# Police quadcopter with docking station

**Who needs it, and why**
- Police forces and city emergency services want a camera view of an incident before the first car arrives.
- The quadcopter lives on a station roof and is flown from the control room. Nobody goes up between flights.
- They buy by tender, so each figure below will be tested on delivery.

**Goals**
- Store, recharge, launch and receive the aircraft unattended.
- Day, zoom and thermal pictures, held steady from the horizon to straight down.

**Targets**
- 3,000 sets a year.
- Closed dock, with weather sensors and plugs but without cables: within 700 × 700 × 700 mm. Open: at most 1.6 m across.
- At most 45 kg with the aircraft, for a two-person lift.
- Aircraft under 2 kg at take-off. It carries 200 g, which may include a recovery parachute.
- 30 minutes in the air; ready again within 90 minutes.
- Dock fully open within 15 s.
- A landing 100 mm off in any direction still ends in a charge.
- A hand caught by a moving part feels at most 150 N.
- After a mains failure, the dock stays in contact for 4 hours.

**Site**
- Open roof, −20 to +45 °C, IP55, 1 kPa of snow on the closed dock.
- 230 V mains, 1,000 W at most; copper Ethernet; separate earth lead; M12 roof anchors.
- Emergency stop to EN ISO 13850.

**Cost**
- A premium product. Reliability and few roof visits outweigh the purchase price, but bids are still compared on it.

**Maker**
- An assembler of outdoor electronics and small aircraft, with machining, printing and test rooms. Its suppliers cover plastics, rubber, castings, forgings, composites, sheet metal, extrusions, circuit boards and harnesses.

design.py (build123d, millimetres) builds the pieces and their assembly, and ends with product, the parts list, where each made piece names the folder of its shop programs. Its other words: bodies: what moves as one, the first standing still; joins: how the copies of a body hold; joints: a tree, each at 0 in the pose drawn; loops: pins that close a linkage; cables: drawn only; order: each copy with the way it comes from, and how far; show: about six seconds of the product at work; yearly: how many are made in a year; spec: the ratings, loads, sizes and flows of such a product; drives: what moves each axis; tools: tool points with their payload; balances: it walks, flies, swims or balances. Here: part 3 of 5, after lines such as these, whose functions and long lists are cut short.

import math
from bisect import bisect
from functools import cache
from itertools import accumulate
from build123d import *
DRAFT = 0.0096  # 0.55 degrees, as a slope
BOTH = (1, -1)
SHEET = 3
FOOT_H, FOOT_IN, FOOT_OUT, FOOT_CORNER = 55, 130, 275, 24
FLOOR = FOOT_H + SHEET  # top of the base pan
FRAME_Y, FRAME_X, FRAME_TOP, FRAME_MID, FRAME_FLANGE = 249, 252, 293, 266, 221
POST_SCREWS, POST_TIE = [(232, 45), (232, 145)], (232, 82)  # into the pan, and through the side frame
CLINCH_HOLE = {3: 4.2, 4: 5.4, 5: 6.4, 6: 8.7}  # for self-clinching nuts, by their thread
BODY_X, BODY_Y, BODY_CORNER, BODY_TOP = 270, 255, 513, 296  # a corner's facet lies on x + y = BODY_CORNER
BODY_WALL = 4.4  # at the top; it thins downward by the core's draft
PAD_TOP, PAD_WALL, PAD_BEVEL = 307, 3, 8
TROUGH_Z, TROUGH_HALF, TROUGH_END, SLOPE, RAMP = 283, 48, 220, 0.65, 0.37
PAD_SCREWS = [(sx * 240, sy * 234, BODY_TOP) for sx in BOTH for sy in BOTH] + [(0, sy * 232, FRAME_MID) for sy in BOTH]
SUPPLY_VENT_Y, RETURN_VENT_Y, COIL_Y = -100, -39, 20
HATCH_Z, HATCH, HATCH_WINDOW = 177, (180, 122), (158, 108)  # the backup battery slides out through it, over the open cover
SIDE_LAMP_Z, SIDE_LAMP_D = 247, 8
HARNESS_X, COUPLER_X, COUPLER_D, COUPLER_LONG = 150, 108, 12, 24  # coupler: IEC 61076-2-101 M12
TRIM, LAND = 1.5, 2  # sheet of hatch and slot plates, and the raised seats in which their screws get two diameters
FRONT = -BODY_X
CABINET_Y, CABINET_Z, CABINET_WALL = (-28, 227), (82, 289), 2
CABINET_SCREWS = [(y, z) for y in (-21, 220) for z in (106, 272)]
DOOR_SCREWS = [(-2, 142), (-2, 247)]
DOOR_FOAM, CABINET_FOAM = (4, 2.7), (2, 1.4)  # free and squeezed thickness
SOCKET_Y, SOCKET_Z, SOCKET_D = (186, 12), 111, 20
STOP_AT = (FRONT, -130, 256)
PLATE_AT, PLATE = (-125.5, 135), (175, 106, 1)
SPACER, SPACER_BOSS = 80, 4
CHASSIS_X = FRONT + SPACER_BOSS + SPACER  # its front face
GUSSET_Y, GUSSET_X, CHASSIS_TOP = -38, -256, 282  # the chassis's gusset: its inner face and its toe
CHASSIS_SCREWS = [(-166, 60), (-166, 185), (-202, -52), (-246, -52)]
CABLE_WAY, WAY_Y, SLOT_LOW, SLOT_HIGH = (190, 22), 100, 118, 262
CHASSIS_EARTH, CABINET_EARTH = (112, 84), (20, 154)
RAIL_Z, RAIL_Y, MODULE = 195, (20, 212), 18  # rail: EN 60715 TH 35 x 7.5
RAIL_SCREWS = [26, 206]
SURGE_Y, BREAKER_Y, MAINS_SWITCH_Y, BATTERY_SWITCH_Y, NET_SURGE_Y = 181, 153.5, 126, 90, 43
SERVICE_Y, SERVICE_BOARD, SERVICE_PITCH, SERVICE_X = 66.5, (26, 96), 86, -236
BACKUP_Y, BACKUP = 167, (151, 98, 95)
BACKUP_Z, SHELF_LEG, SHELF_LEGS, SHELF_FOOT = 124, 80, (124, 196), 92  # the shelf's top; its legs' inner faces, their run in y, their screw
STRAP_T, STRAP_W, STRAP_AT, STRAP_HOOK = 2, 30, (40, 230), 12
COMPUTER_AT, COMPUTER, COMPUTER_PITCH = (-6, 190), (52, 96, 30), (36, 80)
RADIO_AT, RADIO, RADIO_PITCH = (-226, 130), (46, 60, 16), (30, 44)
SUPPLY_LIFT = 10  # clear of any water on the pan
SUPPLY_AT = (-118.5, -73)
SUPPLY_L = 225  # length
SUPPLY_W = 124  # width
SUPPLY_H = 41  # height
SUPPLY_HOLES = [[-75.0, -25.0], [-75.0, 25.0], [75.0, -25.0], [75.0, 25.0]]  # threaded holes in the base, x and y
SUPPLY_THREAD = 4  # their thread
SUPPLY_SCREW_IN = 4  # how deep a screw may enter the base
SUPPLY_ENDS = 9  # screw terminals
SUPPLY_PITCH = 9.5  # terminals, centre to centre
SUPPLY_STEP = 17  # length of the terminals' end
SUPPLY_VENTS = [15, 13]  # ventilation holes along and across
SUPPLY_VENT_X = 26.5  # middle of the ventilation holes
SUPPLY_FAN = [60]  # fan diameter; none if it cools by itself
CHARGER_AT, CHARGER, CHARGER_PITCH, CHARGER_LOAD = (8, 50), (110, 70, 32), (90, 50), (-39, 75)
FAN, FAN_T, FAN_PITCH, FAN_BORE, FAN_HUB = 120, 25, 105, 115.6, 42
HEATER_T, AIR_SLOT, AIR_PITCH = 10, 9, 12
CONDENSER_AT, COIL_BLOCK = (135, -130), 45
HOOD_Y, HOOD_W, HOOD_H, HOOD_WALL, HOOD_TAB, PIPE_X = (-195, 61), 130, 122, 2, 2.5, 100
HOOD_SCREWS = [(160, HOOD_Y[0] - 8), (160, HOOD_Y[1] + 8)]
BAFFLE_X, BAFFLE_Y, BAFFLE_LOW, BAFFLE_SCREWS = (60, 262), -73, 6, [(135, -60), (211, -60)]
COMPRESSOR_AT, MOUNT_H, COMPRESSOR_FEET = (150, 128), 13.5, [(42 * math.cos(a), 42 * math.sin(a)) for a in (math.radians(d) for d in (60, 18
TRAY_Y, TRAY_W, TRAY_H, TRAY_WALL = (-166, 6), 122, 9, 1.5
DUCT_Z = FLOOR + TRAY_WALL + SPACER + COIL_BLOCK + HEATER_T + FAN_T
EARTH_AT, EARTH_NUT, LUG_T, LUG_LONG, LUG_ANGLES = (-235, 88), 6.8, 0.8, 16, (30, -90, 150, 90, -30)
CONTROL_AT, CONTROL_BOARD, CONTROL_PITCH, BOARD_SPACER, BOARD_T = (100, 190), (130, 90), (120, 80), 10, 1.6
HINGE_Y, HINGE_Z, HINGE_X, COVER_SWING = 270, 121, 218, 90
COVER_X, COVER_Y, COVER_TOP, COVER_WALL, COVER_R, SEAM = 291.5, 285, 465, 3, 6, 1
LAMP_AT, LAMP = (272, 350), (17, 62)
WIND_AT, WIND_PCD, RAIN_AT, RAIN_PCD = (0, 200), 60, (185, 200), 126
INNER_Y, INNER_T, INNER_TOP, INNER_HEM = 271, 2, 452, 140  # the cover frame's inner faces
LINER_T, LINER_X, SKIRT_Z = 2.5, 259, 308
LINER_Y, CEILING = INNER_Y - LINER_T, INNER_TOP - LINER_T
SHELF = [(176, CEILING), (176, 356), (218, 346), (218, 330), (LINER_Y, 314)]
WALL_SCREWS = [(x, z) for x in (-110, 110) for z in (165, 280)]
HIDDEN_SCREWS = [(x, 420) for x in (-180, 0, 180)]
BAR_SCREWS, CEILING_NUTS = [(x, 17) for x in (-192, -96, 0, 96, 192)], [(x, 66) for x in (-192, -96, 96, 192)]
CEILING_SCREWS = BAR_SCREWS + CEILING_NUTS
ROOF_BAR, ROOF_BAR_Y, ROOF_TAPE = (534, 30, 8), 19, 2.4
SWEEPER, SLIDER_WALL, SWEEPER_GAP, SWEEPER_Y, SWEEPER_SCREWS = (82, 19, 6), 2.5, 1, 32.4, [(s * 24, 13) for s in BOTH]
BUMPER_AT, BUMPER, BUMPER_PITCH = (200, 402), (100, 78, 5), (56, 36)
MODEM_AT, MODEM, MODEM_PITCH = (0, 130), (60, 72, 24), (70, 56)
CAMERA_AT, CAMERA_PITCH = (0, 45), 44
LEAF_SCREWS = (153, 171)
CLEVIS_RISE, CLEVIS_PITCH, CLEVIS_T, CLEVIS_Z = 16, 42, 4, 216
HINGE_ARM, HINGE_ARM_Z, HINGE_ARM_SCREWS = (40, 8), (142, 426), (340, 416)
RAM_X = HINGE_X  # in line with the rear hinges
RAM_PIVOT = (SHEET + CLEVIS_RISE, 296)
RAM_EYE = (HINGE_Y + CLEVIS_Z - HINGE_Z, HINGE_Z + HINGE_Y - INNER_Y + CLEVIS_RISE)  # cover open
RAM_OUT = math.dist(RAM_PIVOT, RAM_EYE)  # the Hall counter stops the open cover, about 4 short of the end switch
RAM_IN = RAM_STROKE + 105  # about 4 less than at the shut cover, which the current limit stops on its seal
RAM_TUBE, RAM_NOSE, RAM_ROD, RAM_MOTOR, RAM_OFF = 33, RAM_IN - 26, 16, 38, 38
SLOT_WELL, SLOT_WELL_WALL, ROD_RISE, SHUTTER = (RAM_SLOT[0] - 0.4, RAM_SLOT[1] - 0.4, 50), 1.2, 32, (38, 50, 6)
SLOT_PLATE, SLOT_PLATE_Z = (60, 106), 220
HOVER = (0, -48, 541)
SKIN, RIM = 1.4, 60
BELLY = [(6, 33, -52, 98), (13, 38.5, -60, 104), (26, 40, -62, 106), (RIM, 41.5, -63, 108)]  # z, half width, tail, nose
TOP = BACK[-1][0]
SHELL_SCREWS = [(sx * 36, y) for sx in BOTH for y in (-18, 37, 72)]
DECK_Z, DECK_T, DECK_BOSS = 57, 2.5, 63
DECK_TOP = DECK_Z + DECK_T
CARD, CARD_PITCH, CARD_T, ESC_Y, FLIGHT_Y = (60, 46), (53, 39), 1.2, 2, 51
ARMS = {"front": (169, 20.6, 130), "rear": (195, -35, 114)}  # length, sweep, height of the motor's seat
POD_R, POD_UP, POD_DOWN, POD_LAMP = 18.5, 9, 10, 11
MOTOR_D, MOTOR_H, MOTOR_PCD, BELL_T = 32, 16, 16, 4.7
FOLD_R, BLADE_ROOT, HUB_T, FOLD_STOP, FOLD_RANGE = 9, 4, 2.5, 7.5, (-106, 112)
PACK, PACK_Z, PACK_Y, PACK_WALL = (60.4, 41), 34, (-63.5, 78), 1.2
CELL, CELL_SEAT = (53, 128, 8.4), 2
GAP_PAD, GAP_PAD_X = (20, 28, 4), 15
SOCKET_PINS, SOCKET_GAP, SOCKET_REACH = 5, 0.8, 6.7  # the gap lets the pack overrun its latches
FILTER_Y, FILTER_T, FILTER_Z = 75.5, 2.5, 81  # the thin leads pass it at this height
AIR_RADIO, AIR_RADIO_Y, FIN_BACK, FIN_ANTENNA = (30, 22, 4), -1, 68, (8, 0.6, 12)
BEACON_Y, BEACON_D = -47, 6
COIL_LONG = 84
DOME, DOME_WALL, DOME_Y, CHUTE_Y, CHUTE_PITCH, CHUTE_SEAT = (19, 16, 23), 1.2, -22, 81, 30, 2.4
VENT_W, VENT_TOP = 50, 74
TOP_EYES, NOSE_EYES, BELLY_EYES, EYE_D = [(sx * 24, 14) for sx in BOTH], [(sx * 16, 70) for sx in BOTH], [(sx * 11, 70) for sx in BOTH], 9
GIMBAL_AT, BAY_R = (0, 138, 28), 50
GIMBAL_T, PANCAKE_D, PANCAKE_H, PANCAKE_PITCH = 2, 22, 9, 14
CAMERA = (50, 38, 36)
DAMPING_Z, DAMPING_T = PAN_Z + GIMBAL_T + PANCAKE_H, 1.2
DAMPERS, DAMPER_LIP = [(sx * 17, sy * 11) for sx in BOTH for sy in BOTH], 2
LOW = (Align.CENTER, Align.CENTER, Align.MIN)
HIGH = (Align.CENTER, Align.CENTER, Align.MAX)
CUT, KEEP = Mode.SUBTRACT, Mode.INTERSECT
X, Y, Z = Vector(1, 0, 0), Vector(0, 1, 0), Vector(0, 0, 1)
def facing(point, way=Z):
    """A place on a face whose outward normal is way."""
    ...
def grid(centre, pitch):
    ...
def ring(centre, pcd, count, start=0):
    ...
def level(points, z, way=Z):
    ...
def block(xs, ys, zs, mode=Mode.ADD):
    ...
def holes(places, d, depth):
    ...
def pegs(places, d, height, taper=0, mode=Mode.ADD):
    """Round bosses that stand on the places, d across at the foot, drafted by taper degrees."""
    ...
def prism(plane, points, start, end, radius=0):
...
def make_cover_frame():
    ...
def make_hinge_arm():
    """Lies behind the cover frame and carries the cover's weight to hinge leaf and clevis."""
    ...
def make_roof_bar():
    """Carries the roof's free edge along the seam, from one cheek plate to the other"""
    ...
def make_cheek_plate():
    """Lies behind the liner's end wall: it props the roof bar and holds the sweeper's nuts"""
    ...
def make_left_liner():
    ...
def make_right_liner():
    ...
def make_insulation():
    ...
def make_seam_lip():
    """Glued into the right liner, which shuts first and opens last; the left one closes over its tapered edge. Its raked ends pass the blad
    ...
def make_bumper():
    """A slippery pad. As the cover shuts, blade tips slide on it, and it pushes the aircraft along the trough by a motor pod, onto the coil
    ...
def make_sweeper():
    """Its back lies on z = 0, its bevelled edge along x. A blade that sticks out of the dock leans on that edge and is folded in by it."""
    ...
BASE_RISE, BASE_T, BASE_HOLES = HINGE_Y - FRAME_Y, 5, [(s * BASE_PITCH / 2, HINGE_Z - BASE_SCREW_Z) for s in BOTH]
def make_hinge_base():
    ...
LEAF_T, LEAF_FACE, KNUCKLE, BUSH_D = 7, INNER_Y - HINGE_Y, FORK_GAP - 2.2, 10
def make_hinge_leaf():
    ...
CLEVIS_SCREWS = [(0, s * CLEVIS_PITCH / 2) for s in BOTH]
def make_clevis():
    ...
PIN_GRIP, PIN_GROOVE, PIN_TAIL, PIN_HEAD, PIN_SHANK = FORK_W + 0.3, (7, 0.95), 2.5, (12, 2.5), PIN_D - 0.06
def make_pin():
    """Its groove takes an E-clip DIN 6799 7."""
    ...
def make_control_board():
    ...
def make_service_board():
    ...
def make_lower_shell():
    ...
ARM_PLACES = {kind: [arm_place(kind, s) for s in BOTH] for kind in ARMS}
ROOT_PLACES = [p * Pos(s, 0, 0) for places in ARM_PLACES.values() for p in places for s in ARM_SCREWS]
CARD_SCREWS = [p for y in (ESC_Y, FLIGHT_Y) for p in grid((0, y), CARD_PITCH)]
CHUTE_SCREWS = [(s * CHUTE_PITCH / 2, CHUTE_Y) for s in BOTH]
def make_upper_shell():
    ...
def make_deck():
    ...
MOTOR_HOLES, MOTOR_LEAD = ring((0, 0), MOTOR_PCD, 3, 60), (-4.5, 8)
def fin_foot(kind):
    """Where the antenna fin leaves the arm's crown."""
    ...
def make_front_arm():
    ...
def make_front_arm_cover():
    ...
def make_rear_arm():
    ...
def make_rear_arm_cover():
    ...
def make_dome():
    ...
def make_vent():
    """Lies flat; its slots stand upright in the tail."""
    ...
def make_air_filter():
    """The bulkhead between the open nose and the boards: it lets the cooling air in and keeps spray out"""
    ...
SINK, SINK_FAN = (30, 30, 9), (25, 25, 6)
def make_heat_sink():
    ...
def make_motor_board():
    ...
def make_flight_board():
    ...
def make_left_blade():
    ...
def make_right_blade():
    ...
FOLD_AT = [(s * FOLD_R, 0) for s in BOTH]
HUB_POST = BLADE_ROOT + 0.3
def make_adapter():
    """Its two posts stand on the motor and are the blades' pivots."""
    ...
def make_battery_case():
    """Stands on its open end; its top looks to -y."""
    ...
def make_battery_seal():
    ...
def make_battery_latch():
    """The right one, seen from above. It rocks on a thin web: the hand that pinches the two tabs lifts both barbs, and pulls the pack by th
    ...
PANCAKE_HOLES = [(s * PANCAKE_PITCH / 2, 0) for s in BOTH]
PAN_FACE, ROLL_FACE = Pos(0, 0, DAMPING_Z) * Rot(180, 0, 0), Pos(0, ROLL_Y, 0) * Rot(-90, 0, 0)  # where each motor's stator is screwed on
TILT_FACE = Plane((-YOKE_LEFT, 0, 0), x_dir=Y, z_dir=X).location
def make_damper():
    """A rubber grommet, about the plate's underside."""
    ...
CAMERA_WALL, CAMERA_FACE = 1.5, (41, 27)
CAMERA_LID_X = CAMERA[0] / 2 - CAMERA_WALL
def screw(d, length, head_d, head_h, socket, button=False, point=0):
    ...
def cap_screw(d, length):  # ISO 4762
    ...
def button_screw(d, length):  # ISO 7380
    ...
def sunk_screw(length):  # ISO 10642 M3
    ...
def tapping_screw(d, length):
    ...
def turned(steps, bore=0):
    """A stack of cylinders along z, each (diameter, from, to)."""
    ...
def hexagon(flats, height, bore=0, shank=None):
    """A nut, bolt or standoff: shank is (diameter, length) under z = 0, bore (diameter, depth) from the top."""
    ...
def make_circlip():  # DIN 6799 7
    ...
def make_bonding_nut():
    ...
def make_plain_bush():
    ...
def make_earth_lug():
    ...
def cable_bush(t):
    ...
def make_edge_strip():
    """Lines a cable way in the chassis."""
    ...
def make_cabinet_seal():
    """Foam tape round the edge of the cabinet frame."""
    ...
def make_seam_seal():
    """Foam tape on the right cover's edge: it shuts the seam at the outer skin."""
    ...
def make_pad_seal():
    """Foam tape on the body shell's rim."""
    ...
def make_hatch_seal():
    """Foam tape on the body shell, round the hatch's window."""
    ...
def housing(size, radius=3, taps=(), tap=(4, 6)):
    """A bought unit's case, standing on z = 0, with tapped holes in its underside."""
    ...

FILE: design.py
# ======== Bought units of the dock


def ram_eye(z):
    with Locations(facing((0, 0, z), X)):
        Cylinder(10, KNUCKLE)


def make_actuator():
    """The rear pin lies along x at the origin, the tube along z, the motor at -y."""
    with BuildPart() as unit:
        ram_eye(0)
        block((-KNUCKLE / 2, KNUCKLE / 2), (-10, 10), (0, 15))
        with BuildSketch(Plane.XY.offset(15)):
            with Locations((0, -RAM_OFF / 2)):
                SlotCenterToCenter(RAM_OFF, RAM_MOTOR + 2, rotation=90)
        extrude(amount=30)
        pegs([facing((0, 0, 45))], RAM_TUBE, RAM_NOSE - 45)
        pegs([facing((0, -RAM_OFF, 45))], RAM_MOTOR, 58)
        holes([facing((0, 0, RAM_NOSE))], RAM_ROD + 0.1, RAM_IN - 55)
        holes([facing((KNUCKLE, 0, 0), X)], BUSH_D, 2 * KNUCKLE)
    return unit.part


def make_actuator_rod():
    with BuildPart() as rod:
        ram_eye(0)
        block((-KNUCKLE / 2, KNUCKLE / 2), (-6, 6), (-16, 0))
        pegs([facing((0, 0, -16), -Z)], RAM_ROD, RAM_IN - 35 - 16)
        holes([facing((KNUCKLE, 0, 0), X)], BUSH_D, 2 * KNUCKLE)
    return rod.part


def make_fan():
    with BuildPart() as blade_:
        for r, lean in ((FAN_HUB / 2 - 2, 48), (FAN_BORE / 2 - 6, 28)):
            with BuildSketch(Plane((r, 0, 14), (0, math.cos(math.radians(lean)), math.sin(math.radians(lean))), X)):
                Rectangle(18 / math.sin(math.radians(lean)), 1.4)
        loft()
    with BuildPart() as fan:
        add(housing((FAN, FAN, FAN_T), 6))
        Cylinder(FAN_BORE / 2, 2 * FAN_T, mode=CUT)
        Cylinder(FAN_HUB / 2, FAN_T - 1, align=LOW)
        Box(FAN - 2, 4, 3, align=LOW)
        Box(4, FAN - 2, 3, align=LOW)
        add([blade_.part.rotate(Axis.Z, 360 * k / 7) for k in range(7)])
        holes(level(grid((0, 0), (FAN_PITCH, FAN_PITCH)), FAN_T), 4.3, FAN_T)
    return fan.part


def finned_coil(d, depth):
    with BuildPart() as coil:
        add(housing((FAN, FAN, COIL_BLOCK), 2))
        with GridLocations(5, 0, 19, 1):
            Box(3.6, 94, 2 * COIL_BLOCK, mode=CUT)
        with Locations(*[facing((0, y, z), X) for y in (-36, -12, 12, 36) for z in (12, 33)]):
            Cylinder(3.5, 100)
        holes(level(grid((0, 0), (FAN_PITCH, FAN_PITCH)), 0, -Z), d, depth)
    return coil.part


def make_compressor():
    with BuildPart() as unit:
        pegs([facing((0, 0, 10))], 62, 100)
        fillet(unit.edges().group_by(Axis.Z)[-1], 14)
        pegs([facing((0, 42, 40))], 26, 62)  # accumulator
        for x, y in COMPRESSOR_FEET:
            pegs([facing((x, y, 0))], 16, MOUNT_H)  # rubber mounts
            with BuildSketch(Plane.XY.offset(9)):
                SlotCenterPoint((x / 2, y / 2), (x, y), 16)
            extrude(amount=3)
        holes(level(COMPRESSOR_FEET, MOUNT_H), 4.5, MOUNT_H)
    return unit.part


def make_supply_supply():
    edge = SUPPLY_L / 2 - SUPPLY_STEP  # the cover ends here, the terminals begin
    side = -SUPPLY_W / 2 + 3 + SUPPLY_ENDS * SUPPLY_PITCH / 2  # middle of the terminals
    low = Align.CENTER, Align.CENTER, Align.MIN
    with BuildPart() as supply:
        with Locations((-SUPPLY_STEP / 2, 0, 0)):
            Box(SUPPLY_L - SUPPLY_STEP, SUPPLY_W, SUPPLY_H, align=low)
        Box(SUPPLY_L, SUPPLY_W, 1.5, align=low)
        with Locations((edge + SUPPLY_STEP / 2 - 1, side, 0)):
            Box(SUPPLY_STEP - 2, SUPPLY_ENDS * SUPPLY_PITCH + 1.5, SUPPLY_H - 13, align=low)
        with Locations(*[(edge + SUPPLY_STEP / 2 - 1, side + (k - SUPPLY_ENDS / 2) * SUPPLY_PITCH, 0) for k in range(SUPPLY_ENDS + 1)]):
            Box(SUPPLY_STEP - 2, 1.5, SUPPLY_H - 5, align=low)
        with Locations(*[(edge + SUPPLY_STEP / 2, side + (k + 0.5 - SUPPLY_ENDS / 2) * SUPPLY_PITCH, SUPPLY_H - 13) for k in range(SUPPLY_ENDS)]):
            Cylinder(SUPPLY_PITCH * 0.35, 2.5, align=low)  # terminal screws
        with Locations(*[(edge + SUPPLY_STEP / 2, side + (k + 0.5 - SUPPLY_ENDS / 2) * SUPPLY_PITCH, SUPPLY_H - 10.5) for k in range(SUPPLY_ENDS)]):
            Box(SUPPLY_PITCH * 0.6, 1, 1.6, mode=Mode.SUBTRACT)
        with Locations(Location((edge, SUPPLY_W / 2 - 5, SUPPLY_H / 2), (0, 90, 0))):
            Cylinder(2.5, 4, align=low)  # trims the output voltage
        with Locations((SUPPLY_VENT_X, 0, SUPPLY_H)):
            with GridLocations(8, 8, *SUPPLY_VENTS):
                Cylinder(2.5, 2, mode=Mode.SUBTRACT)
        for fan in SUPPLY_FAN:
            with BuildSketch(Plane.XY.offset(SUPPLY_H)):
                with Locations((-SUPPLY_L / 2 + fan / 2 + 8, 0)):
                    for r in (1, 0.78, 0.56):
                        Circle(r * fan / 2)
                        Circle(r * fan / 2 - 4, mode=Mode.SUBTRACT)
                    Rectangle(fan, 3, mode=Mode.SUBTRACT)
                    Rectangle(3, fan, mode=Mode.SUBTRACT)
            extrude(amount=-1, mode=Mode.SUBTRACT)
        with Locations(*[(x, y, 0) for x, y in SUPPLY_HOLES]):
            Cylinder(SUPPLY_THREAD / 2, SUPPLY_SCREW_IN, align=low, mode=Mode.SUBTRACT)
    return supply.part


def make_supply_terminal_cover():
    edge = SUPPLY_L / 2 - SUPPLY_STEP
    with BuildPart() as cover:
        with Locations((edge + 0.3, -SUPPLY_W / 2 + 3 + SUPPLY_ENDS * SUPPLY_PITCH / 2, SUPPLY_H - 0.5)):
            Box(SUPPLY_STEP - 0.3, SUPPLY_ENDS * SUPPLY_PITCH + 1.5, 1.2, align=(Align.MIN, Align.CENTER, Align.MAX))
        with Locations((SUPPLY_L / 2, -SUPPLY_W / 2 + 3 + SUPPLY_ENDS * SUPPLY_PITCH / 2, SUPPLY_H - 0.5)):
            Box(1.2, SUPPLY_ENDS * SUPPLY_PITCH + 1.5, 7, align=(Align.MAX, Align.CENTER, Align.MAX))
    return cover.part


def make_backup_battery():
    with BuildPart() as unit:
        add(housing(BACKUP, 4))
        fillet(unit.edges().group_by(Axis.Z)[-1], 2)
        for y in (-34, 34):
            block((-68, -56), (y - 3, y + 3), (BACKUP[2], BACKUP[2] + 5))
    return unit.part


def make_battery_fuse():
    """Its holder is pushed onto the battery's plus tab."""
    with BuildPart() as holder:
        block((-8, 22), (-6, 6), (0, 9))
        block((-6, 6), (-2.98, 2.98), (0, 5), CUT)
    return holder.part


def make_heater():
    with BuildPart() as heater:
        add(housing((FAN, FAN, HEATER_T), 6))
        with GridLocations(5, 0, 19, 1):
            Box(4, 94, 2 * HEATER_T, mode=CUT)
        holes(level(grid((0, 0), (FAN_PITCH, FAN_PITCH)), HEATER_T), 4.5, HEATER_T)
    return heater.part


COUPLER_WALL = BODY_WALL - DRAFT * (BODY_TOP - HINGE_Z - 9)
COUPLER_OUT = 13  # from the wall to the angled plug's cable


def make_harness_plug():
    """Angled, so that its cable leaves along the cover's hinge line."""
    with BuildPart() as plug:
        add(turned([(15, 3.5, COUPLER_OUT + 6)]))
        pegs([facing((0, 0, COUPLER_OUT), X)], 10, COUPLER_LONG)
        holes([facing((0, 0, 10))], COUPLER_D, 9)
    return plug.part


RAIL_DEEP = 7.5


def make_rail():
    """Its back lies on x = 0, its lips toward -x."""
    half = [(0, 13.5), (1 - RAIL_DEEP, 13.5), (1 - RAIL_DEEP, 17.5), (-RAIL_DEEP, 17.5), (-RAIL_DEEP, 12.5), (-1, 12.5)]
    with BuildPart() as rail:
        add(prism(PLAN_XZ, half + [(x, -z) for x, z in half[::-1]], -RAIL_Y[1], -RAIL_Y[0]))
        holes([facing((-1, y, 0), -X) for y in RAIL_SCREWS], 4.5, 1)
    return rail.part

def rail_device(modules, lever):
    """A modular device to DIN 43880, clipped on the rail."""
    ys = (-modules * MODULE / 2 + 0.1, modules * MODULE / 2 - 0.1)
    with BuildPart() as device:
        block((-51, -3.5), ys, (-41, 41))
        block((-63, -51), ys, (-22.5, 22.5))
        block((-RAIL_DEEP, 1 - RAIL_DEEP), ys, (-17.5, 17.5), CUT)
        block((1 - RAIL_DEEP, 0), ys, (-16.9, 16.9), CUT)
        if lever:
            block((-70, -63), (ys[0] + 2, ys[1] - 2), (-6, 2))
        else:
            block((-63, -62), (ys[0] + 3, ys[1] - 3), (12, 18), CUT)
    return device.part


KEYS = {"mains": (4, (0,)), "network": (2, (120, 240))}  # width and angles: neither plug enters the other's socket


def socket_keys(kind, play, mode):
    wide, angles = KEYS[kind]
    with Locations(*[Rot(0, 0, a) * Pos(7.5, 0, 3) for a in angles]):
        Box(3 + play, wide + play, 11, align=LOW, mode=mode)


def make_socket(kind):
    with BuildPart() as socket:
        add(housing((27, 27, 3), 4))
        add(turned([(SOCKET_D, -20, 0), (22, 3, 10), (23.2, 10, 14)]))
        holes([facing((0, 0, 14))], 16, 11)
        socket_keys(kind, 0, Mode.ADD)
    return socket.part


def make_plug(kind):
    with BuildPart() as plug:
        add(turned([(15.9, 3, 14), (26, 14, 36), (22, 36, 48)]))
        socket_keys(kind, 0.2, CUT)
        block((-5, 5), (11.7, 16), (6, 32))  # latch
        block((-2, 2), (11.05, 11.7), (6, 9.9))
        with BuildSketch(Plane.XY.offset(48)):
            RegularPolygon(11.5, 6)
        extrude(amount=12)
        with Locations((0, 0, 60)):
            Cone(10, 6.5, 7, align=LOW)
    return plug.part


def make_dust_cap():
    """Hangs on its strap from the socket."""
    with BuildPart() as cap:
        add(turned([(26, 3, 5)], 21.4))
        block((-2, 2), (-46, -12), (3, 5))
        pegs([facing((0, -54, 3))], 26, 9)
        holes([facing((0, -54, 12))], 23, 6)
    return cap.part


GUARD_T = 2


def make_stop_guard():
    with BuildPart() as guard:
        with BuildSketch():
            Circle(37)
            Rectangle(45, 80, mode=KEEP)
        extrude(amount=33)
        fillet(guard.edges().group_by(Axis.Z)[-1].filter_by(GeomType.LINE), 1)
        pegs([facing((0, 0, GUARD_T))], 68, 40, mode=CUT)
        add(prism(PLAN_XZ, [(-22.6, 14), (-12, 34), (-40, 34), (-40, 14)], -50, 50), mode=CUT)
        add(prism(PLAN_XZ, [(22.6, 14), (12, 34), (40, 34), (40, 14)], -50, 50), mode=CUT)
        Cylinder(11.15, 10, mode=CUT)
    return guard.part


def make_stop_head():
    with BuildPart() as head:
        add(turned([(40, 20, 34)]))
        fillet(head.edges().group_by(Axis.Z)[-1], 4)
        add(turned([(24, 11, 20)]))
    return head.part


MAST_H, CUP_Z, CUP_R, CUP_ARM = 109, 127, 20, 41


def make_wind_mast():
    with BuildPart() as mast:
        add(turned([(72, 0, 3), (41, 3, MAST_H - 12), (44, MAST_H - 12, MAST_H)]))
        chamfer(mast.edges().group_by(Axis.Z)[-1], 3)
        Cone(50, 38, 1.5, align=LOW)  # skirt
        add([Rot(0, 0, a) * prism(PLAN_XZ, [(19, 3), (29, 3), (22, 30), (21.5, MAST_H - 12), (19, MAST_H - 12)], -1.2, 1.2) for a in (0, 90, 180)])  # ribs
        holes([facing((0, 0, MAST_H))], 5.1, 24)
        holes([facing((0, -22, z), -Y) for z in (56, 74)], 11, 4)  # camera and lamp
        holes(level(ring((0, 0), WIND_PCD, 4, 45), 3), 3.4, 3)
    return mast.part


def make_wind_cups():
    with BuildPart() as cup:
        with Locations(facing((CUP_ARM, 0, CUP_Z), Y)):
            Cone(CUP_R, 5, 19, align=LOW)
            Cone(CUP_R - 1.4, 4.2, 17.8, align=LOW, mode=CUT)
        block((0, CUP_ARM - CUP_R + 1.2), (0, 3), (CUP_Z - 3, CUP_Z + 3))
    with BuildPart() as rotor:
        add(turned([(5, MAST_H - 23.9, MAST_H + 0.5), (13, MAST_H + 0.5, CUP_Z + 6)]))
        add([cup.part.rotate(Axis.Z, a) for a in (0, 120, 240)])
    return rotor.part


def make_rain_gauge():
    with BuildPart() as gauge:
        Cylinder(71, 3, align=LOW)
        with Locations((0, 0, 3)):
            Cone(53, 44, 7, align=LOW)
        holes(level(ring((0, 0), RAIN_PCD, 6, 30), 3), 3.4, 3)
    return gauge.part


def flanged_box(size, screws, flange):
    with BuildPart() as case:
        add(housing(size, 6))
        chamfer(case.edges().group_by(Axis.Z)[-1], 3)
        add(housing((*flange, 3), 4))
        holes(level(screws, 3), 3.4, 3)
    return case.part


def make_modem():
    with BuildPart() as modem:
        add(flanged_box(MODEM, grid((0, 0), MODEM_PITCH), (MODEM_PITCH[0] + 9, MODEM_PITCH[1] + 9)))
        with Locations((0, 0, MODEM[2])):
            with GridLocations(0, 6, 1, 9):
                Box(38, 3, 3, mode=CUT)
    return modem.part


def make_cover_camera():
    with BuildPart() as camera:
        add(flanged_box((34, 40, 15), [(s * CAMERA_PITCH / 2, 0) for s in BOTH], (CAMERA_PITCH + 9, 12)))
        holes(level([(0, -7), (0, 9)], 15), 12, 1.5)
    return camera.part


# ======== Bought units of the aircraft


def make_motor_stator():
    with BuildPart() as stator:
        add(turned([(MOTOR_D - 1, 0, 3), (11, 3, 11.2)]))
        with BuildSketch(Plane.XY.offset(3.6)):
            with PolarLocations(9, 12):
                Rectangle(8, 2.8)
        extrude(amount=7)
        add(turned([(20, 3, 3.6)]))
        holes([facing((0, 0, 11.2))], 4.05, 10)
        holes(level(MOTOR_HOLES, 0, -Z), 2.5, 3.4)
    return stator.part


def make_motor_bell():
    with BuildPart() as bell:
        add(turned([(MOTOR_D, 3.3, MOTOR_H)]))
        chamfer(bell.edges().group_by(Axis.Z)[-1], 0.8)
        pegs([facing((0, 0, 3.3))], 27, 8, mode=CUT)
        add(turned([(4, 1.4, 11.3)]))
        holes(level(FOLD_AT, MOTOR_H), 3, BELL_T)
        holes(level([(x, s * 10) for x in (-4, 4) for s in BOTH], MOTOR_H), 4.5, BELL_T)
    return bell.part


def make_gimbal_stator():
    with BuildPart() as stator:
        add(turned([(PANCAKE_D, 0, 4.4)], 6.05))
        holes(level(PANCAKE_HOLES, 0, -Z), 2, 4.4)
    return stator.part


def make_gimbal_rotor():
    with BuildPart() as rotor:
        add(turned([(6, 0.3, 4.5), (PANCAKE_D, 4.5, PANCAKE_H)], 3.5))
        holes(level(PANCAKE_HOLES, PANCAKE_H), 2, 4.2)
    return rotor.part


def make_camera_module():
    """Wide, telephoto and thermal cameras behind one window."""
    x, z, front = CAMERA_FACE[0] / 2, CAMERA_FACE[1] / 2, CAMERA[1] / 2
    with BuildPart() as module:
        block((-x, CAMERA_LID_X), (-14, front), (-z, z))
        pegs([facing((CAMERA_LID_X, 0, 0), -X)], 7, 4, mode=CUT)
        for at, d in (((-9, 0), 19), ((11, 6.5), 11), ((11, -6.5), 10)):
            pegs([facing((at[0], front, at[1]), Y)], d, 1)
            holes([facing((at[0], front + 1, at[1]), Y)], d - 2.5, 0.7)
    return module.part


def make_battery_socket():
    """Its blades reach into the battery."""
    with BuildPart() as socket:
        add(housing((24, 5, 32), 1))
        with Locations((0, -2.5, PACK_Z - BELLY[0][0] - SKIN)):
            with GridLocations(4, 0, SOCKET_PINS, 1):
                Box(0.8, SOCKET_REACH, 4, align=(Align.CENTER, Align.MAX, Align.CENTER))
    return socket.part


def make_battery_guard():
    """Bonded to the case's end wall; its flared contacts take the socket's blades."""
    high = PACK_Y[1] - CELL_END - PACK_WALL
    with BuildPart() as guard:
        add(housing((36, 28, high), 2))
        with Locations((0, 0, high)):
            with GridLocations(4, 0, SOCKET_PINS, 1):
                Box(0.8, 5, SOCKET_REACH, align=HIGH, mode=CUT)
                add(prism(PLAN_XZ, [(-1.2, 0), (0, -1.8), (1.2, 0)], -2.5, 2.5), mode=CUT)
    return guard.part


def make_eye():
    """A fisheye camera; its glass bulges above z = 0."""
    with BuildPart() as eye:
        add(turned([(EYE_D, -5, 1.5)]))
        fillet(eye.edges().group_by(Axis.Z)[-1], 1.4)
    return eye.part


def make_parachute():
    with BuildPart() as unit:
        add(tapered(Plane.XY, (54, 62), 12, 8, -4))
        add(tapered(Plane.XY.offset(8), (62, 70), 16, 20, 3))
        add(turned([(50, 28, 61)]))
        holes(level([(s * CHUTE_PITCH / 2, 0) for s in BOTH], 0, -Z), 3, 7)
    return unit.part


def make_parachute_cap():
    with BuildPart() as cap:
        add(turned([(51, 61, 71)]))
        fillet(cap.edges().group_by(Axis.Z)[-1], 2.5)
        add(tapered(Plane.XY.offset(71), (28, 16), 4, 4, 1))
    return cap.part


# ======== Where things stand


def swung(point, way, angle):
    return Pos(point) * Location((0, 0, 0), tuple(way), angle) * Pos(-Vector(point))


def front_place(y, z, x=FRONT):
    """Facing out of the dock's front, upright."""
    return Plane((x, y, z), x_dir=-Y, z_dir=-X).location


def on_sides(places):
    return [s * p for s in SIDES.values() for p in places]


COVERS = {side: place * swung((0, HINGE_Y, HINGE_Z), X, -COVER_SWING) for side, place in SIDES.items()}
LEFT, RIGHT = COVERS.values()


def on_covers(places):
    return [c * p for c in COVERS.values() for p in places]


def hanging(x, y, turn=0):
    """Under the liner's ceiling."""
    return Plane((x, y, CEILING), x_dir=X, z_dir=-Z).location * Rot(0, 0, turn)


RAM_WAY = {s: Vector(0, s * (RAM_EYE[0] - RAM_PIVOT[0]), RAM_EYE[1] - RAM_PIVOT[1]).normalized() for s in BOTH}
RAMS = {s: Plane((RAM_X, s * RAM_PIVOT[0], RAM_PIVOT[1]), x_dir=X * -s, z_dir=RAM_WAY[s]).location for s in BOTH}
POST_CLEVISES = [on_wall(RAM_X, s * SHEET, RAM_PIVOT[1], s).location for s in BOTH]
COVER_CLEVISES = [COVERS[s] * on_wall(s * RAM_X, INNER_Y, CLEVIS_Z, -1).location for s in BOTH]
CLEVIS_BOLTS = [Pos(*p) for p in CLEVIS_SCREWS]
PINS = [facing((x - math.copysign(PIN_GRIP / 2, x), y, z), X * -math.copysign(1, x)) for x, y, z in
        [(sx * HINGE_X, s * HINGE_Y, HINGE_Z) for s in BOTH for sx in BOTH] + [(RAM_X, s * y, z) for y, z in (RAM_PIVOT, RAM_EYE) for s in BOTH]]
SLOT_PLATES = [Plane((RAM_X, s * (BODY_Y + LAND), SLOT_PLATE_Z), x_dir=X * -s, z_dir=Y * s).location for s in BOTH]
POST_TIES = [facing((POST_TIE[0], s * FRAME_Y, POST_TIE[1]), Y * s) for s in BOTH]
LUGS = {a: Pos(*EARTH_AT, FLOOR + EARTH_NUT + k * LUG_T) * Rot(0, 0, a) for k, a in enumerate(LUG_ANGLES)}
EARTH_LUGS = [facing((CHASSIS_X, *CHASSIS_EARTH), -X), facing((SERVICE_X, *CABINET_EARTH), X)]
SOCKETS = [front_place(y, SOCKET_Z) for y in SOCKET_Y]
STOP = front_place(*STOP_AT[1:])
STOP_WALL = BODY_WALL - DRAFT * (BODY_TOP - STOP_AT[2] - 14.5)
CONTROL = Plane((CHASSIS_X + SHEET + BOARD_SPACER, *CONTROL_AT), x_dir=Y, z_dir=X).location
SERVICE = front_place(SERVICE_Y, RAIL_Z, SERVICE_X + BOARD_T)
WIND, RAIN = (LEFT * ROOF.location * Pos(*p) for p in (WIND_AT, RAIN_AT))
SUPPLY = Pos(*SUPPLY_AT, FLOOR + SUPPLY_LIFT) * Rot(0, 0, 90)
LAMP_Y = CORNER_FACE[0][1] + (CORNER_FACE[0][0] - LAMP_AT[0]) * CORNER_FACE[1][0] / CORNER_FACE[1][1]
LAMP_PLACES = [Location(), swung((0, 0, LAMP_AT[1]), Y, 180)]
LAMP_BACKS = [Plane((s * LAMP_AT[0], LAMP_Y, LAMP_AT[1] + 15), x_dir=Z, z_dir=(-s * CORNER_FACE[1][0], -CORNER_FACE[1][1], 0)).offset(COVER_WALL).location for s in BOTH]
ANTENNA = Plane((-130, 0, TROUGH_Z + (130 - TROUGH_HALF) * SLOPE), x_dir=Y, z_dir=(-SLOPE, 0, -1)).offset(PAD_WALL).location
DIPOLES = [ANTENNA * Pos(s * 95, 0, 0) for s in BOTH]
COMPUTER_PLACE = Plane((CHASSIS_X + SHEET, *COMPUTER_AT), x_dir=Y, z_dir=X).location
RADIO_PLACE = on_wall(RADIO_AT[0], GUSSET_Y - SHEET, RADIO_AT[1], -1).location
COUPLERS = [Plane((-COUPLER_X, s * BODY_Y, HINGE_Z), x_dir=X, z_dir=Y * s).location for s in BOTH]
CHEEK_PLATES = [CHEEKS[1].offset(LINER_T).location, CHEEKS[-1].offset(LINER_T + INNER_T).location * Rot(0, 180, 0)]
EVAPORATOR_Z = DUCT_Z - FAN_T - HEATER_T - COIL_BLOCK
FROST_PROBE = facing((-40, SUPPLY_VENT_Y + FAN / 2, EVAPORATOR_Z + 25), Y)
BACKUP_PLUS, BACKUP_MINUS = (Vector(-62, BACKUP_Y + s * 34, BACKUP_Z + BACKUP[2]) for s in BOTH)

CRAFT = Pos(*HOVER)
MOTORS = [CRAFT * p * Pos(ARMS[kind][0], 0, ARMS[kind][2]) for kind, places in ARM_PLACES.items() for p in places]
ROTOR_NAMES, HANDS, ROTOR_ANGLES = ("front right", "front left", "rear right", "rear left"), (1, -1, -1, 1), (-30, -35, -50, -30)
ROTORS = [Pos(m.position) * Rot(0, 0, a) for m, a in zip(MOTORS, ROTOR_ANGLES)]
BLADES = [[r * Rot(0, 0, a) * Pos(FOLD_R, 0, MOTOR_H + 0.15) for a in (0, 180)] for r in ROTORS]
MOTOR_CARD, FLIGHT_CARD = (CRAFT * Pos(0, y, DECK_BOSS) for y in (ESC_Y, FLIGHT_Y))
FINS_AT = [CRAFT * p * Pos(fin_foot(kind) + (1, 0, 11.5 - FIN_ANTENNA[2])) for kind, places in ARM_PLACES.items() for p in places]
GIMBAL = CRAFT * Pos(*GIMBAL_AT)
PANCAKES = [GIMBAL * f for f in (PAN_FACE, ROLL_FACE, TILT_FACE)]
ARM_BUSHES = [p for a, b in zip(PANCAKES, PANCAKES[1:]) for p in (a * Pos(0, 0, PANCAKE_H + GIMBAL_T), b * facing((0, 0, -GIMBAL_T), -Z))]
PACK_IN, PACK_OUT = (CRAFT * on_wall(0, PACK_Y[0], PACK_Z, way).location for way in BOTH)
CELL_END = PACK_Y[0] + CELL_SEAT + CELL[1]
EYES = level(TOP_EYES, TOP) + [facing((x, 166.5, z), Y) for x, z in NOSE_EYES] + level(BELLY_EYES, BELLY[0][0], -Z)
FLIP = Rot(180, 0, 0)

if __name__ == "__main__":
    m2x5, m25x5, m4x90, door_screw, washer = cap_screw(2, 5), cap_screw(2.5, 5), cap_screw(4, 90), screw(4, 16, 12, 2, 2.5, True), turned([(7, 0, 0.5)], 3.2)
    b3x6, b3x8, b3x10, b3x12, b4x6, b4x8, b4x12, b4x16, b4x20, b4x35 = (button_screw(*s) for s in ((3, 6), (3, 8), (3, 10), (3, 12), (4, 6), (4, 8), (4, 12), (4, 16), (4, 20), (4, 35)))
    b5x10, b5x12, b5x16, b5x20, b6x12 = (button_screw(*s) for s in ((5, 10), (5, 12), (5, 16), (5, 20), (6, 12)))
    t22x65, t22x95, t22x13, t35x95, t35x13 = (tapping_screw(*s) for s in ((2.2, 6.5), (2.2, 9.5), (2.2, 13), (3.5, 9.5), (3.5, 13)))
    clinch3, clinch4, clinch5, clinch6 = (turned([(CLINCH_HOLE[d], -0.9, 0), (body, 0, high)], d) for d, body, high in ((3, 6.3, 1.5), (4, 7.9, 2), (5, 8.7, 2), (6, 11, 4)))
    nut5, bonding_nut, edge_strip, hinge_arm = hexagon(8, 4.7, (5, 4.7)), make_bonding_nut(), make_edge_strip(), make_hinge_arm()
    deck_bush, arm_bush, sleeve = cable_bush(DECK_T), cable_bush(GIMBAL_T), turned([(7, 0, 0.5), (3.2, 0.5, DAMPING_T + 2 * DAMPER_LIP)], 2.3)
    spacer, cabinet_spacer, board_spacer = hexagon(7, SPACER, (4, 11), (4, 8)), hexagon(7, SPACER, (4, 11), (4, 5)), hexagon(5.5, BOARD_SPACER, (3, 7), (3, 5))
    foot, mat, side_frame, pad_cap, corner_marker, side_marker, slot_plate = make_foot(), make_foot_mat(), make_side_frame(), make_pad_cap(), make_corner_marker(), make_side_marker(), make_slot_plate()
    base, leaf, clevis, pin, circlip, bush = make_hinge_base(), make_hinge_leaf(), make_clevis(), make_pin(), make_circlip(), make_plain_bush()
    cover_frame, insulation, lens, bumper, lamp = make_cover_frame(), make_insulation(), make_lamp_lens(), make_bumper(), housing((16, 8, 2), 1)
    actuator, rod, fan, dust_cap, socket_nut = make_actuator(), make_actuator_rod(), make_fan(), make_dust_cap(), hexagon(26, 5, (SOCKET_D, 5))
    door_pin, single, earth_lug, supply_spacer, slot_well, shutter, dipole = turned([(3, 0, 16)]), rail_device(1, True), make_earth_lug(), turned([(8, 0, SUPPLY_LIFT)], 4.3), make_slot_well(), make_slot_shutter(), housing((60, 15, 1), 1)
    harness_socket, harness_nut, harness_plug = turned([(18, -14, -COUPLER_WALL), (COUPLER_D, -COUPLER_WALL, 9)]), hexagon(16, 3, (COUPLER_D, 3)), make_harness_plug()
    roof_bar, roof_tape, cheek_plate, sweeper, s3x12 = make_roof_bar(), housing((ROOF_BAR[0], 25, ROOF_TAPE), 1), make_cheek_plate(), make_sweeper(), sunk_screw(12)
    front_arm, front_cover, rear_arm, rear_cover, pod_lamp = make_front_arm(), make_front_arm_cover(), make_rear_arm(), make_rear_arm_cover(), turned([(7, 0, 5)])
    stator, bell, adapter, left_blade, right_blade = make_motor_stator(), make_motor_bell(), make_adapter(), make_left_blade(), make_right_blade()
    gimbal_stator, gimbal_rotor, damper, eye, cell, latch = make_gimbal_stator(), make_gimbal_rotor(), make_damper(), make_eye(), housing(CELL, 2), make_battery_latch()
    fin_antenna, gap_pad = housing(FIN_ANTENNA, 0.2), housing(GAP_PAD, 1.5)
    assembly = Compound(children=[
        Location() * make_base_pan(),  # Base pan-1
        *[q * foot for q in QUARTERS],  # Foot
        *[q * mat for q in QUARTERS],  # Foot mat
        *[p * b6x12 for p in FOOT_BOLTS],  # Foot screw
        *[p * Pos(0, 0, -2 * SHEET) * FLIP * clinch6 for p in FOOT_BOLTS],  # Foot nut
        *[s * side_frame for s in SIDES.values()],  # Side frame
        Location() * make_left_post(),  # Left post-1
        Location() * make_right_post(),  # Right post-1
        Location() * make_chassis(),  # Chassis-1
        *[p * clinch4 for p in level(PAN_NUTS, FOOT_H, -Z)],  # Pan nut
        *[p * b4x8 for p in FRAME_BOLTS + level(POST_FEET + CHASSIS_SCREWS, FLOOR + SHEET) + level(SHELF_SCREWS, FLOOR + STRAP_T) + level(HOOD_SCREWS, FLOOR + HOOD_TAB)],  # Frame screw
        *[p * clinch5 for p in on_sides([facing((x, FRAME_Y - SHEET, z), -Y) for x, z in BASE_SCREWS])],  # Frame nut
        *[p * Pos(0, 0, -SHEET) * FLIP * clinch4 for p in on_sides(TAB_TOPS)],  # Tab nut
        *[p * b4x8 for p in POST_TIES],  # Post screw
        *[p * Pos(0, 0, -2 * SHEET) * FLIP * clinch4 for p in POST_TIES],  # Post nut
        *[p * b4x8 for p in TIE_SCREWS],  # Tie screw
        *[p * Pos(0, 0, -2 * SHEET) * FLIP * clinch4 for p in TIE_SCREWS],  # Tie nut
        Location() * make_air_baffle(),  # Air baffle-1
        *[p * b4x8 for p in level(BAFFLE_SCREWS, FLOOR)],  # Baffle screw
        *[p * clinch4 for p in level(BAFFLE_SCREWS, FOOT_H - STRAP_T, -Z)],  # Baffle nut
        *[facing((CHASSIS_X + SHEET, y, z), X) * clinch4 for y, z in CHASSIS_NUTS],  # Chassis nut
        *[facing((CHASSIS_X, y, z), -X) * clinch3 for y, z in grid(CONTROL_AT, CONTROL_PITCH)],  # Board nut
        *[Plane((CHASSIS_X, WAY_Y, z), x_dir=Y, z_dir=X).location * edge_strip for z in (SLOT_LOW, SLOT_HIGH)],  # Edge strip
        facing((*EARTH_AT, FOOT_H), -Z) * hexagon(13, 5.3, shank=(8, 25)),  # Earth screw-1
        Pos(*EARTH_AT, FLOOR) * hexagon(13, EARTH_NUT, (8, EARTH_NUT)),  # Earth nut-1
        *[p * earth_lug for p in LUGS.values()],  # Earth lug
        Pos(*EARTH_AT, FLOOR + EARTH_NUT + len(LUGS) * LUG_T) * hexagon(13, 4, (8, 4)),  # Earth lock nut-1
        *[p * b4x6 for p in EARTH_LUGS],  # Bonding screw
        Location() * make_battery_shelf(),  # Battery shelf-1
        facing((*STRAP_AT, BACKUP_Z - STRAP_T), -Z) * clinch4,  # Shelf nut-1
        Pos(0, BACKUP_Y, BACKUP_Z) * make_backup_battery(),  # Backup battery-1
        Pos(BACKUP_PLUS) * make_battery_fuse(),  # Battery fuse-1
        Pos(STRAP_AT[0], BACKUP_Y, BACKUP_Z) * make_battery_strap(),  # Battery strap-1
        Pos(*STRAP_AT, BACKUP_Z + STRAP_T) * b4x8,  # Strap screw-1
        SUPPLY * make_supply_supply(),  # Power supply-1
        SUPPLY * make_supply_terminal_cover(),  # Terminal cover-1
        *[p * supply_spacer for p in level(SUPPLY_SCREWS, FLOOR)],  # Supply spacer
        *[p * b4x16 for p in level(SUPPLY_SCREWS, FOOT_H, -Z)],  # Supply screw
        Pos(*CHARGER_AT, FLOOR) * housing(CHARGER, 4, grid((0, 0), CHARGER_PITCH), (4, 7)),  # Charger-1
        *[p * b4x8 for p in level(CHARGER_SCREWS, FOOT_H, -Z)],  # Charger screw
        Pos(*COMPRESSOR_AT, FLOOR) * make_compressor(),  # Compressor-1
        *[p * b4x20 for p in level(COMPRESSOR_SCREWS, FLOOR + MOUNT_H)],  # Compressor screw
        *[p * fan for p in (Pos(*CONDENSER_AT, FLOOR), Pos(0, SUPPLY_VENT_Y, DUCT_Z) * FLIP)],  # Fan
        Pos(*CONDENSER_AT, FLOOR + FAN_T) * finned_coil(4, 9),  # Condenser-1
        *[p * b4x35 for p in level(CONDENSER_SCREWS, FOOT_H, -Z)],  # Condenser screw
        Pos(CONDENSER_AT[0], middle(HOOD_Y), FLOOR) * make_condenser_hood(),  # Condenser hood-1
        Pos(0, 0, FLOOR) * make_drip_tray(),  # Drip tray-1
        *[p * Rot(0, 0, 30) * spacer for p in level(EVAPORATOR_SCREWS, FLOOR + TRAY_WALL)],  # Standoff
        *[facing((CHASSIS_X, y, z), -X) * cabinet_spacer for y, z in CABINET_SCREWS],  # Cabinet standoff
        Pos(0, SUPPLY_VENT_Y, EVAPORATOR_Z) * finned_coil(4.5, COIL_BLOCK),  # Evaporator-1
        FROST_PROBE * turned([(10, 0, 4)]),  # Frost probe-1
        Pos(0, SUPPLY_VENT_Y, EVAPORATOR_Z + COIL_BLOCK) * make_heater(),  # Heater-1
        Pos(0, SUPPLY_VENT_Y, DUCT_Z) * make_air_duct(),  # Air duct-1
        *[p * m4x90 for p in level(EVAPORATOR_SCREWS, DUCT_Z + 2)],  # Duct screw
        *[CONTROL * p * board_spacer for p in level(grid((0, 0), CONTROL_PITCH), -BOARD_SPACER)],  # Board standoff
        CONTROL * make_control_board(),  # Control board-1
        *[CONTROL * p * b3x6 for p in level(grid((0, 0), CONTROL_PITCH), BOARD_T)],  # Control board screw
        COMPUTER_PLACE * housing(COMPUTER, 3, grid((0, 0), COMPUTER_PITCH), (4, 7)),  # Dock computer-1
        RADIO_PLACE * housing(RADIO, 3, grid((0, 0), RADIO_PITCH), (4, 7)),  # Dock radio-1
        *[p * b4x8 for p in COMPUTER_SCREWS + RADIO_SCREWS],  # Module screw
        Pos(CHASSIS_X, 0, RAIL_Z) * make_rail(),  # DIN rail-1
        *[facing((CHASSIS_X - 1, y, RAIL_Z), -X) * b4x6 for y in RAIL_SCREWS],  # Rail screw
        Pos(CHASSIS_X, SURGE_Y, RAIL_Z) * rail_device(2, False),  # Surge protector-1
        Pos(CHASSIS_X, BREAKER_Y, RAIL_Z) * single,  # Breaker-1
        Pos(CHASSIS_X, MAINS_SWITCH_Y, RAIL_Z) * rail_device(2, True),  # Mains switch-1
        Pos(CHASSIS_X, BATTERY_SWITCH_Y, RAIL_Z) * single,  # Battery switch-1
        Pos(CHASSIS_X, NET_SURGE_Y, RAIL_Z) * rail_device(1, False),  # Network protector-1
        Location() * make_body_shell(),  # Body shell-1
        Location() * make_cabinet_frame(),  # Cabinet frame-1
        *[front_place(y, z) * b4x12 for y, z in CABINET_SCREWS],  # Cabinet screw
        Location() * make_cabinet_seal(),  # Cabinet seal-1
        Location() * make_door(),  # Door-1
        Location() * seal_band(LEDGE_X - DOOR_FOAM[1], DOOR_FOAM[0]),  # Door seal-1
        *[p * Pos(0, 0, -9) * door_pin for p in DOOR_PINS],  # Door pin
        *[front_place(y, z) * door_screw for y, z in DOOR_SCREWS],  # Door screw
        SERVICE * make_service_board(),  # Service board-1
        *[facing((SERVICE_X + BOARD_T, y, z), X) * b3x8 for y, z in SERVICE_SCREWS],  # Service board screw
        SOCKETS[0] * make_socket("mains"),  # Mains socket-1
        SOCKETS[1] * make_socket("network"),  # Network socket-1
        *[p * Pos(0, 0, -CABINET_WALL - 5) * socket_nut for p in SOCKETS],  # Socket nut
        SOCKETS[0] * make_plug("mains"),  # Mains plug-1
        SOCKETS[1] * make_plug("network"),  # Network plug-1
        *[p * dust_cap for p in SOCKETS],  # Dust cap
        STOP * make_stop_guard(),  # Stop guard-1
        STOP * turned([(22, -14, GUARD_T), (29.5, GUARD_T, 11)]),  # Stop button body-1
        STOP * make_stop_head(),  # Stop button head-1

        STOP * turned([(29, -STOP_WALL - 6, -STOP_WALL)], 22),  # Stop button nut-1
        STOP * Pos(0, 0, -47) * housing((30, 38, 33), 2),  # Stop button contacts-1
        front_place(*PLATE_AT, FRONT - LAND) * make_rating_plate(),  # Rating plate-1
        Plane((0, BODY_Y + LAND, HATCH_Z), x_dir=-X, z_dir=Y).location * make_hatch(),  # Hatch-1
        on_wall(0, BODY_Y, HATCH_Z).location * make_hatch_seal(),  # Hatch seal-1
        on_wall(0, BODY_Y, SIDE_LAMP_Z).location * turned([(SIDE_LAMP_D, -14, 0), (12, 0, 2)]),  # Side lamp-1
        *[p * harness_socket for p in COUPLERS],  # Harness socket
        *[p * harness_nut for p in COUPLERS],  # Harness nut
        *[p * harness_plug for p in COUPLERS],  # Harness plug
        *[Pos(RAM_X, 0, 0) * p * slot_well for p in SIDES.values()],  # Slot well
        *[p * slot_plate for p in SLOT_PLATES],  # Slot plate
        *[p * Pos(0, 0, LAND + (TRIM if k > 3 else PLATE[2])) * t22x65 for k, p in enumerate(PLATE_PILOTS)],  # Plate screw
        Location() * make_pad(),  # Pad-1
        Location() * make_pad_seal(),  # Pad seal-1
        *[Pos(x, y, z + PAD_WALL) * b4x12 for x, y, z in PAD_SCREWS if x],  # Pad screw
        *[Pos(x, y, z + PAD_WALL) * b4x8 for x, y, z in PAD_SCREWS if not x],  # Trough screw
        *[Pos(x, y, z + PAD_WALL + 3.3) * pad_cap for x, y, z in PAD_SCREWS],  # Pad cap
        *[Pos(sx * CORNER_MARKER_AT[0], sy * CORNER_MARKER_AT[1], PAD_TOP) * q * corner_marker for (sx, sy), q in zip(((1, 1), (-1, 1), (-1, -1), (1, -1)), QUARTERS)],  # Corner marker
        Pos(0, COIL_Y, TROUGH_Z - PAD_WALL - 6) * housing((64, COIL_LONG, 6), 20),  # Charging coil-1
        ANTENNA * turned([(70, 0, 20)]),  # Reference antenna-1
        *[p * dipole for p in DIPOLES],  # Dock antenna
        *[p * base for p in on_sides([on_wall(s * HINGE_X, FRAME_Y, HINGE_Z).location for s in BOTH])],  # Hinge base
        *[p * b5x12 for p in on_sides([facing((x, FRAME_Y + BASE_T, z), Y) for x, z in BASE_SCREWS])],  # Hinge base screw
        *[p * clevis for p in POST_CLEVISES + COVER_CLEVISES],  # Clevis
        *[c * b * Pos(0, 0, CLEVIS_T) * b5x12 for c in COVER_CLEVISES for b in CLEVIS_BOLTS],  # Clevis screw
        *[POST_CLEVISES[0] * b * Pos(0, 0, CLEVIS_T) * b5x20 for b in CLEVIS_BOLTS],  # Clevis bolt
        *[POST_CLEVISES[1] * b * Pos(0, 0, CLEVIS_T) * nut5 for b in CLEVIS_BOLTS],  # Clevis nut
        *[p * pin for p in PINS],  # Pin
        *[p * Pos(0, 0, -PIN_GRIP - PIN_GROOVE[1] + 0.025) * circlip for p in [Plane(p.position, x_dir=-Z, z_dir=Plane(p).z_dir).location for p in PINS]],  # Circlip
        *[p * actuator for p in RAMS.values()],  # Actuator
        *[p * Pos(0, 0, RAM_OUT) * rod for p in RAMS.values()],  # Actuator rod
        *[p * Pos(0, 0, RAM_NOSE + 0.8 - SHUTTER[2]) * shutter for p in RAMS.values()],  # Slot shutter
        *[p * facing((k * KNUCKLE / 2, 0, z), X * k) * bush for p in RAMS.values() for z in (0, RAM_OUT) for k in BOTH],  # Actuator bush
        LEFT * make_left_cover(),  # Left cover-1
        RIGHT * make_right_cover(),  # Right cover-1
        LEFT * make_left_liner(),  # Left liner-1
        RIGHT * make_right_liner(),  # Right liner-1
        *[c * cover_frame for c in COVERS.values()],  # Cover frame
        *[c * Pos(0, SHELF[0][0] + LINER_T, 362) * insulation for c in COVERS.values()],  # Insulation
        *[p * lens for p in on_covers(LAMP_PLACES)],  # Lamp lens
        *[p * lamp for p in on_covers(LAMP_BACKS)],  # Status lamp
        *[p * hinge_arm for p in on_covers([Pos(s * HINGE_X, INNER_Y + INNER_T, 0) for s in BOTH])],  # Hinge arm
        *[p * b5x10 for p in on_covers([facing((s * HINGE_X, INNER_Y, z), -Y) for s in BOTH for z in HINGE_ARM_SCREWS])],  # Hinge arm screw
        *[p * clinch3 for p in on_covers(level(CEILING_NUTS, INNER_TOP + INNER_T))],  # Ceiling nut
        *[p * roof_bar for p in on_covers([Pos(0, 0, INNER_TOP)])],  # Roof bar
        *[p * roof_tape for p in on_covers([Pos(0, ROOF_BAR_Y, INNER_TOP + ROOF_BAR[2])])],  # Roof tape
        *[p * cheek_plate for p in on_covers(CHEEK_PLATES)],  # Cheek plate
        *[p * Pos(0, 0, -LINER_T - INNER_T) * FLIP * clinch3 for p in on_covers(END_HOLES)],  # Cheek nut
        *[p * b3x6 for p in on_covers(CHEEK_HOLES[1] + CHEEK_HOLES[-1])],  # Cheek screw
        *[p * sweeper for p in on_covers(SWEEPERS.values())],  # Sweeper
        *[p * Pos(0, 0, SWEEPER[2]) * s3x12 for p in on_covers(SWEEPER_HOLES[1] + SWEEPER_HOLES[-1])],  # Sweeper screw
        *[p * t35x95 for p in on_covers([facing((x, INNER_Y, z), -Y) for x, z in HIDDEN_SCREWS])],  # Cover frame screw
        *[p * t35x13 for p in on_covers([facing((x, LINER_Y, z), -Y) for x, z in WALL_SCREWS])],  # Liner screw
        *[p * b3x8 for p in on_covers([hanging(*p) for p in CEILING_SCREWS])],  # Ceiling screw
        *[p * leaf for p in on_covers([Pos(s * HINGE_X, HINGE_Y, HINGE_Z) for s in BOTH])],  # Hinge leaf
        *[p * bush for p in on_covers([facing((s * HINGE_X + k * KNUCKLE / 2, HINGE_Y, HINGE_Z), X * k) for s in BOTH for k in BOTH])],  # Hinge bush
        *[p * b5x16 for p in on_covers([facing((s * HINGE_X, INNER_Y - LEAF_T, z), -Y) for s in BOTH for z in LEAF_SCREWS])],  # Hinge leaf screw
        *[p * bumper for p in on_covers([on_wall(s * BUMPER_AT[0], SHELF[0][0], BUMPER_AT[1], -1).location for s in BOTH])],  # Bumper
        *[p * s3x12 for p in on_covers([facing((x, SHELF[0][0] - BUMPER[2], z), -Y) for x, z in BUMPER_SCREWS])],  # Bumper screw
        *[p * bonding_nut for p in on_covers([facing((x, SHELF[0][0] + LINER_T, z), Y) for x, z in BUMPER_SCREWS])],  # Bumper nut
        WIND * make_wind_mast(),  # Wind gauge mast-1
        WIND * make_wind_cups(),  # Wind gauge cups-1
        RAIN * make_rain_gauge(),  # Rain gauge-1
        *[LEFT * p * Pos(0, 0, 3) * b3x10 for p in GAUGE_PLACES],  # Gauge screw
        *[LEFT * p * Pos(0, 0, -COVER_WALL) * FLIP * bonding_nut for p in GAUGE_PLACES],  # Gauge nut
        *[LEFT * hanging(s * 146, 87, 90 - 90 * s) * side_marker for s in BOTH],  # Side marker
        LEFT * hanging(0, 85) * make_centre_marker(),  # Centre marker-1
        LEFT * hanging(-52, 80, 180) * make_heading_marker(),  # Heading marker-1
        RIGHT * make_seam_lip(),  # Seam lip-1
        RIGHT * make_seam_seal(),  # Seam seal-1
        RIGHT * hanging(*MODEM_AT) * make_modem(),  # Modem-1
        RIGHT * hanging(*CAMERA_AT) * make_cover_camera(),  # Cover camera-1
        *[RIGHT * hanging(*p) * Pos(0, 0, 3) * b3x10 for p in SENSOR_SCREWS],  # Sensor screw
        *[RIGHT * p * bonding_nut for p in level(SENSOR_SCREWS, INNER_TOP)],  # Sensor nut
        CRAFT * make_lower_shell(),  # Lower shell-1
        CRAFT * make_upper_shell(),  # Upper shell-1
        CRAFT * make_deck(),  # Deck-1
        *[CRAFT * p * t22x13 for p in level(SHELL_SCREWS, DECK_Z - SKIN, -Z)],  # Shell screw
        *[CRAFT * p * front_arm for p in ARM_PLACES["front"]],  # Front arm
        *[CRAFT * p * front_cover for p in ARM_PLACES["front"]],  # Front arm cover
        *[CRAFT * p * rear_arm for p in ARM_PLACES["rear"]],  # Rear arm
        *[CRAFT * p * rear_cover for p in ARM_PLACES["rear"]],  # Rear arm cover
        *[CRAFT * p * Pos(0, 0, DECK_Z) * FLIP * t22x13 for p in ROOT_PLACES],  # Arm screw
        *[m * Pos(POD_LAMP, 0, -POD_UP - POD_DOWN - 1) * pod_lamp for m in MOTORS],  # Arm lamp
        *[m * stator for m in MOTORS],  # Motor stator
        *[m * p * m25x5 for m in MOTORS for p in level(MOTOR_HOLES, -1.4 * SKIN, -Z)],  # Motor screw
        *[r * bell for r in ROTORS],  # Motor bell
        *[r * Pos(0, 0, MOTOR_H) * adapter for r in ROTORS],  # Adapter
        *[r * p * washer for r in ROTORS for p in level(FOLD_AT, MOTOR_H + HUB_POST + HUB_T)],  # Adapter washer
        *[r * p * b3x12 for r in ROTORS for p in level(FOLD_AT, MOTOR_H + HUB_POST + HUB_T + 0.5)],  # Adapter screw
        *[p * left_blade for pair, hand in zip(BLADES, HANDS) if hand > 0 for p in pair],  # Left blade
        *[p * right_blade for pair, hand in zip(BLADES, HANDS) if hand < 0 for p in pair],  # Right blade
        MOTOR_CARD * make_motor_board(),  # Motor board-1
        FLIGHT_CARD * make_flight_board(),  # Flight board-1
        *[CRAFT * p * t22x65 for p in level(CARD_SCREWS, DECK_BOSS + CARD_T)],  # Card screw
        FLIGHT_CARD * Pos(0, 0, CARD_T) * housing((20, 20, 4), 0.5),  # Vision processor-1
        FLIGHT_CARD * Pos(0, 0, CARD_T + 4) * make_heat_sink(),  # Heat sink-1
        FLIGHT_CARD * Pos(0, 0, CARD_T + 4 + SINK[2]) * housing(SINK_FAN, 2),  # Sink fan-1
        CRAFT * on_wall(0, FILTER_Y + FILTER_T / 2, 0, -1).location * make_air_filter(),  # Air filter-1
        CRAFT * Pos(0, AIR_RADIO_Y, TOP - SKIN - AIR_RADIO[2]) * housing(AIR_RADIO, 1),  # Air radio-1
        *[p * fin_antenna for p in FINS_AT],  # Arm antenna
        CRAFT * Pos(0, BEACON_Y, TOP) * turned([(BEACON_D, -4, 0), (BEACON_D + 2, 0, 1.5)]),  # Beacon-1
        CRAFT * Pos(0, -44, DECK_TOP) * housing((25, 25, 7), 6),  # Blower-1
        CRAFT * on_wall(0, -60, middle((DECK_TOP, VENT_TOP)), -1).location * make_vent(),  # Vent-1
        CRAFT * Pos(0, COIL_Y, BELLY[0][0] + SKIN) * housing((32, COIL_LONG, 3), 12),  # Receiving coil-1
        CRAFT * Pos(0, PACK_Y[1] + SOCKET_GAP + 2.5, BELLY[0][0] + SKIN) * make_battery_socket(),  # Battery socket-1
        *[CRAFT * p * eye for p in EYES],  # Vision camera
        CRAFT * Pos(0, DOME_Y, TOP) * make_dome(),  # Dome-1
        CRAFT * Pos(0, DOME_Y, TOP) * turned([(26, 0, 18)]),  # Satellite antenna-1
        CRAFT * Pos(0, CHUTE_Y, TOP) * make_parachute(),  # Parachute-1
        CRAFT * Pos(0, CHUTE_Y, TOP) * make_parachute_cap(),  # Parachute cap-1
        *[CRAFT * p * b3x8 for p in level(CHUTE_SCREWS, TOP - CHUTE_SEAT, -Z)],  # Parachute screw
        PACK_IN * make_battery_case(),  # Battery case-1
        PACK_IN * Pos(0, 0, 0.8) * make_battery_seal(),  # Battery seal-1
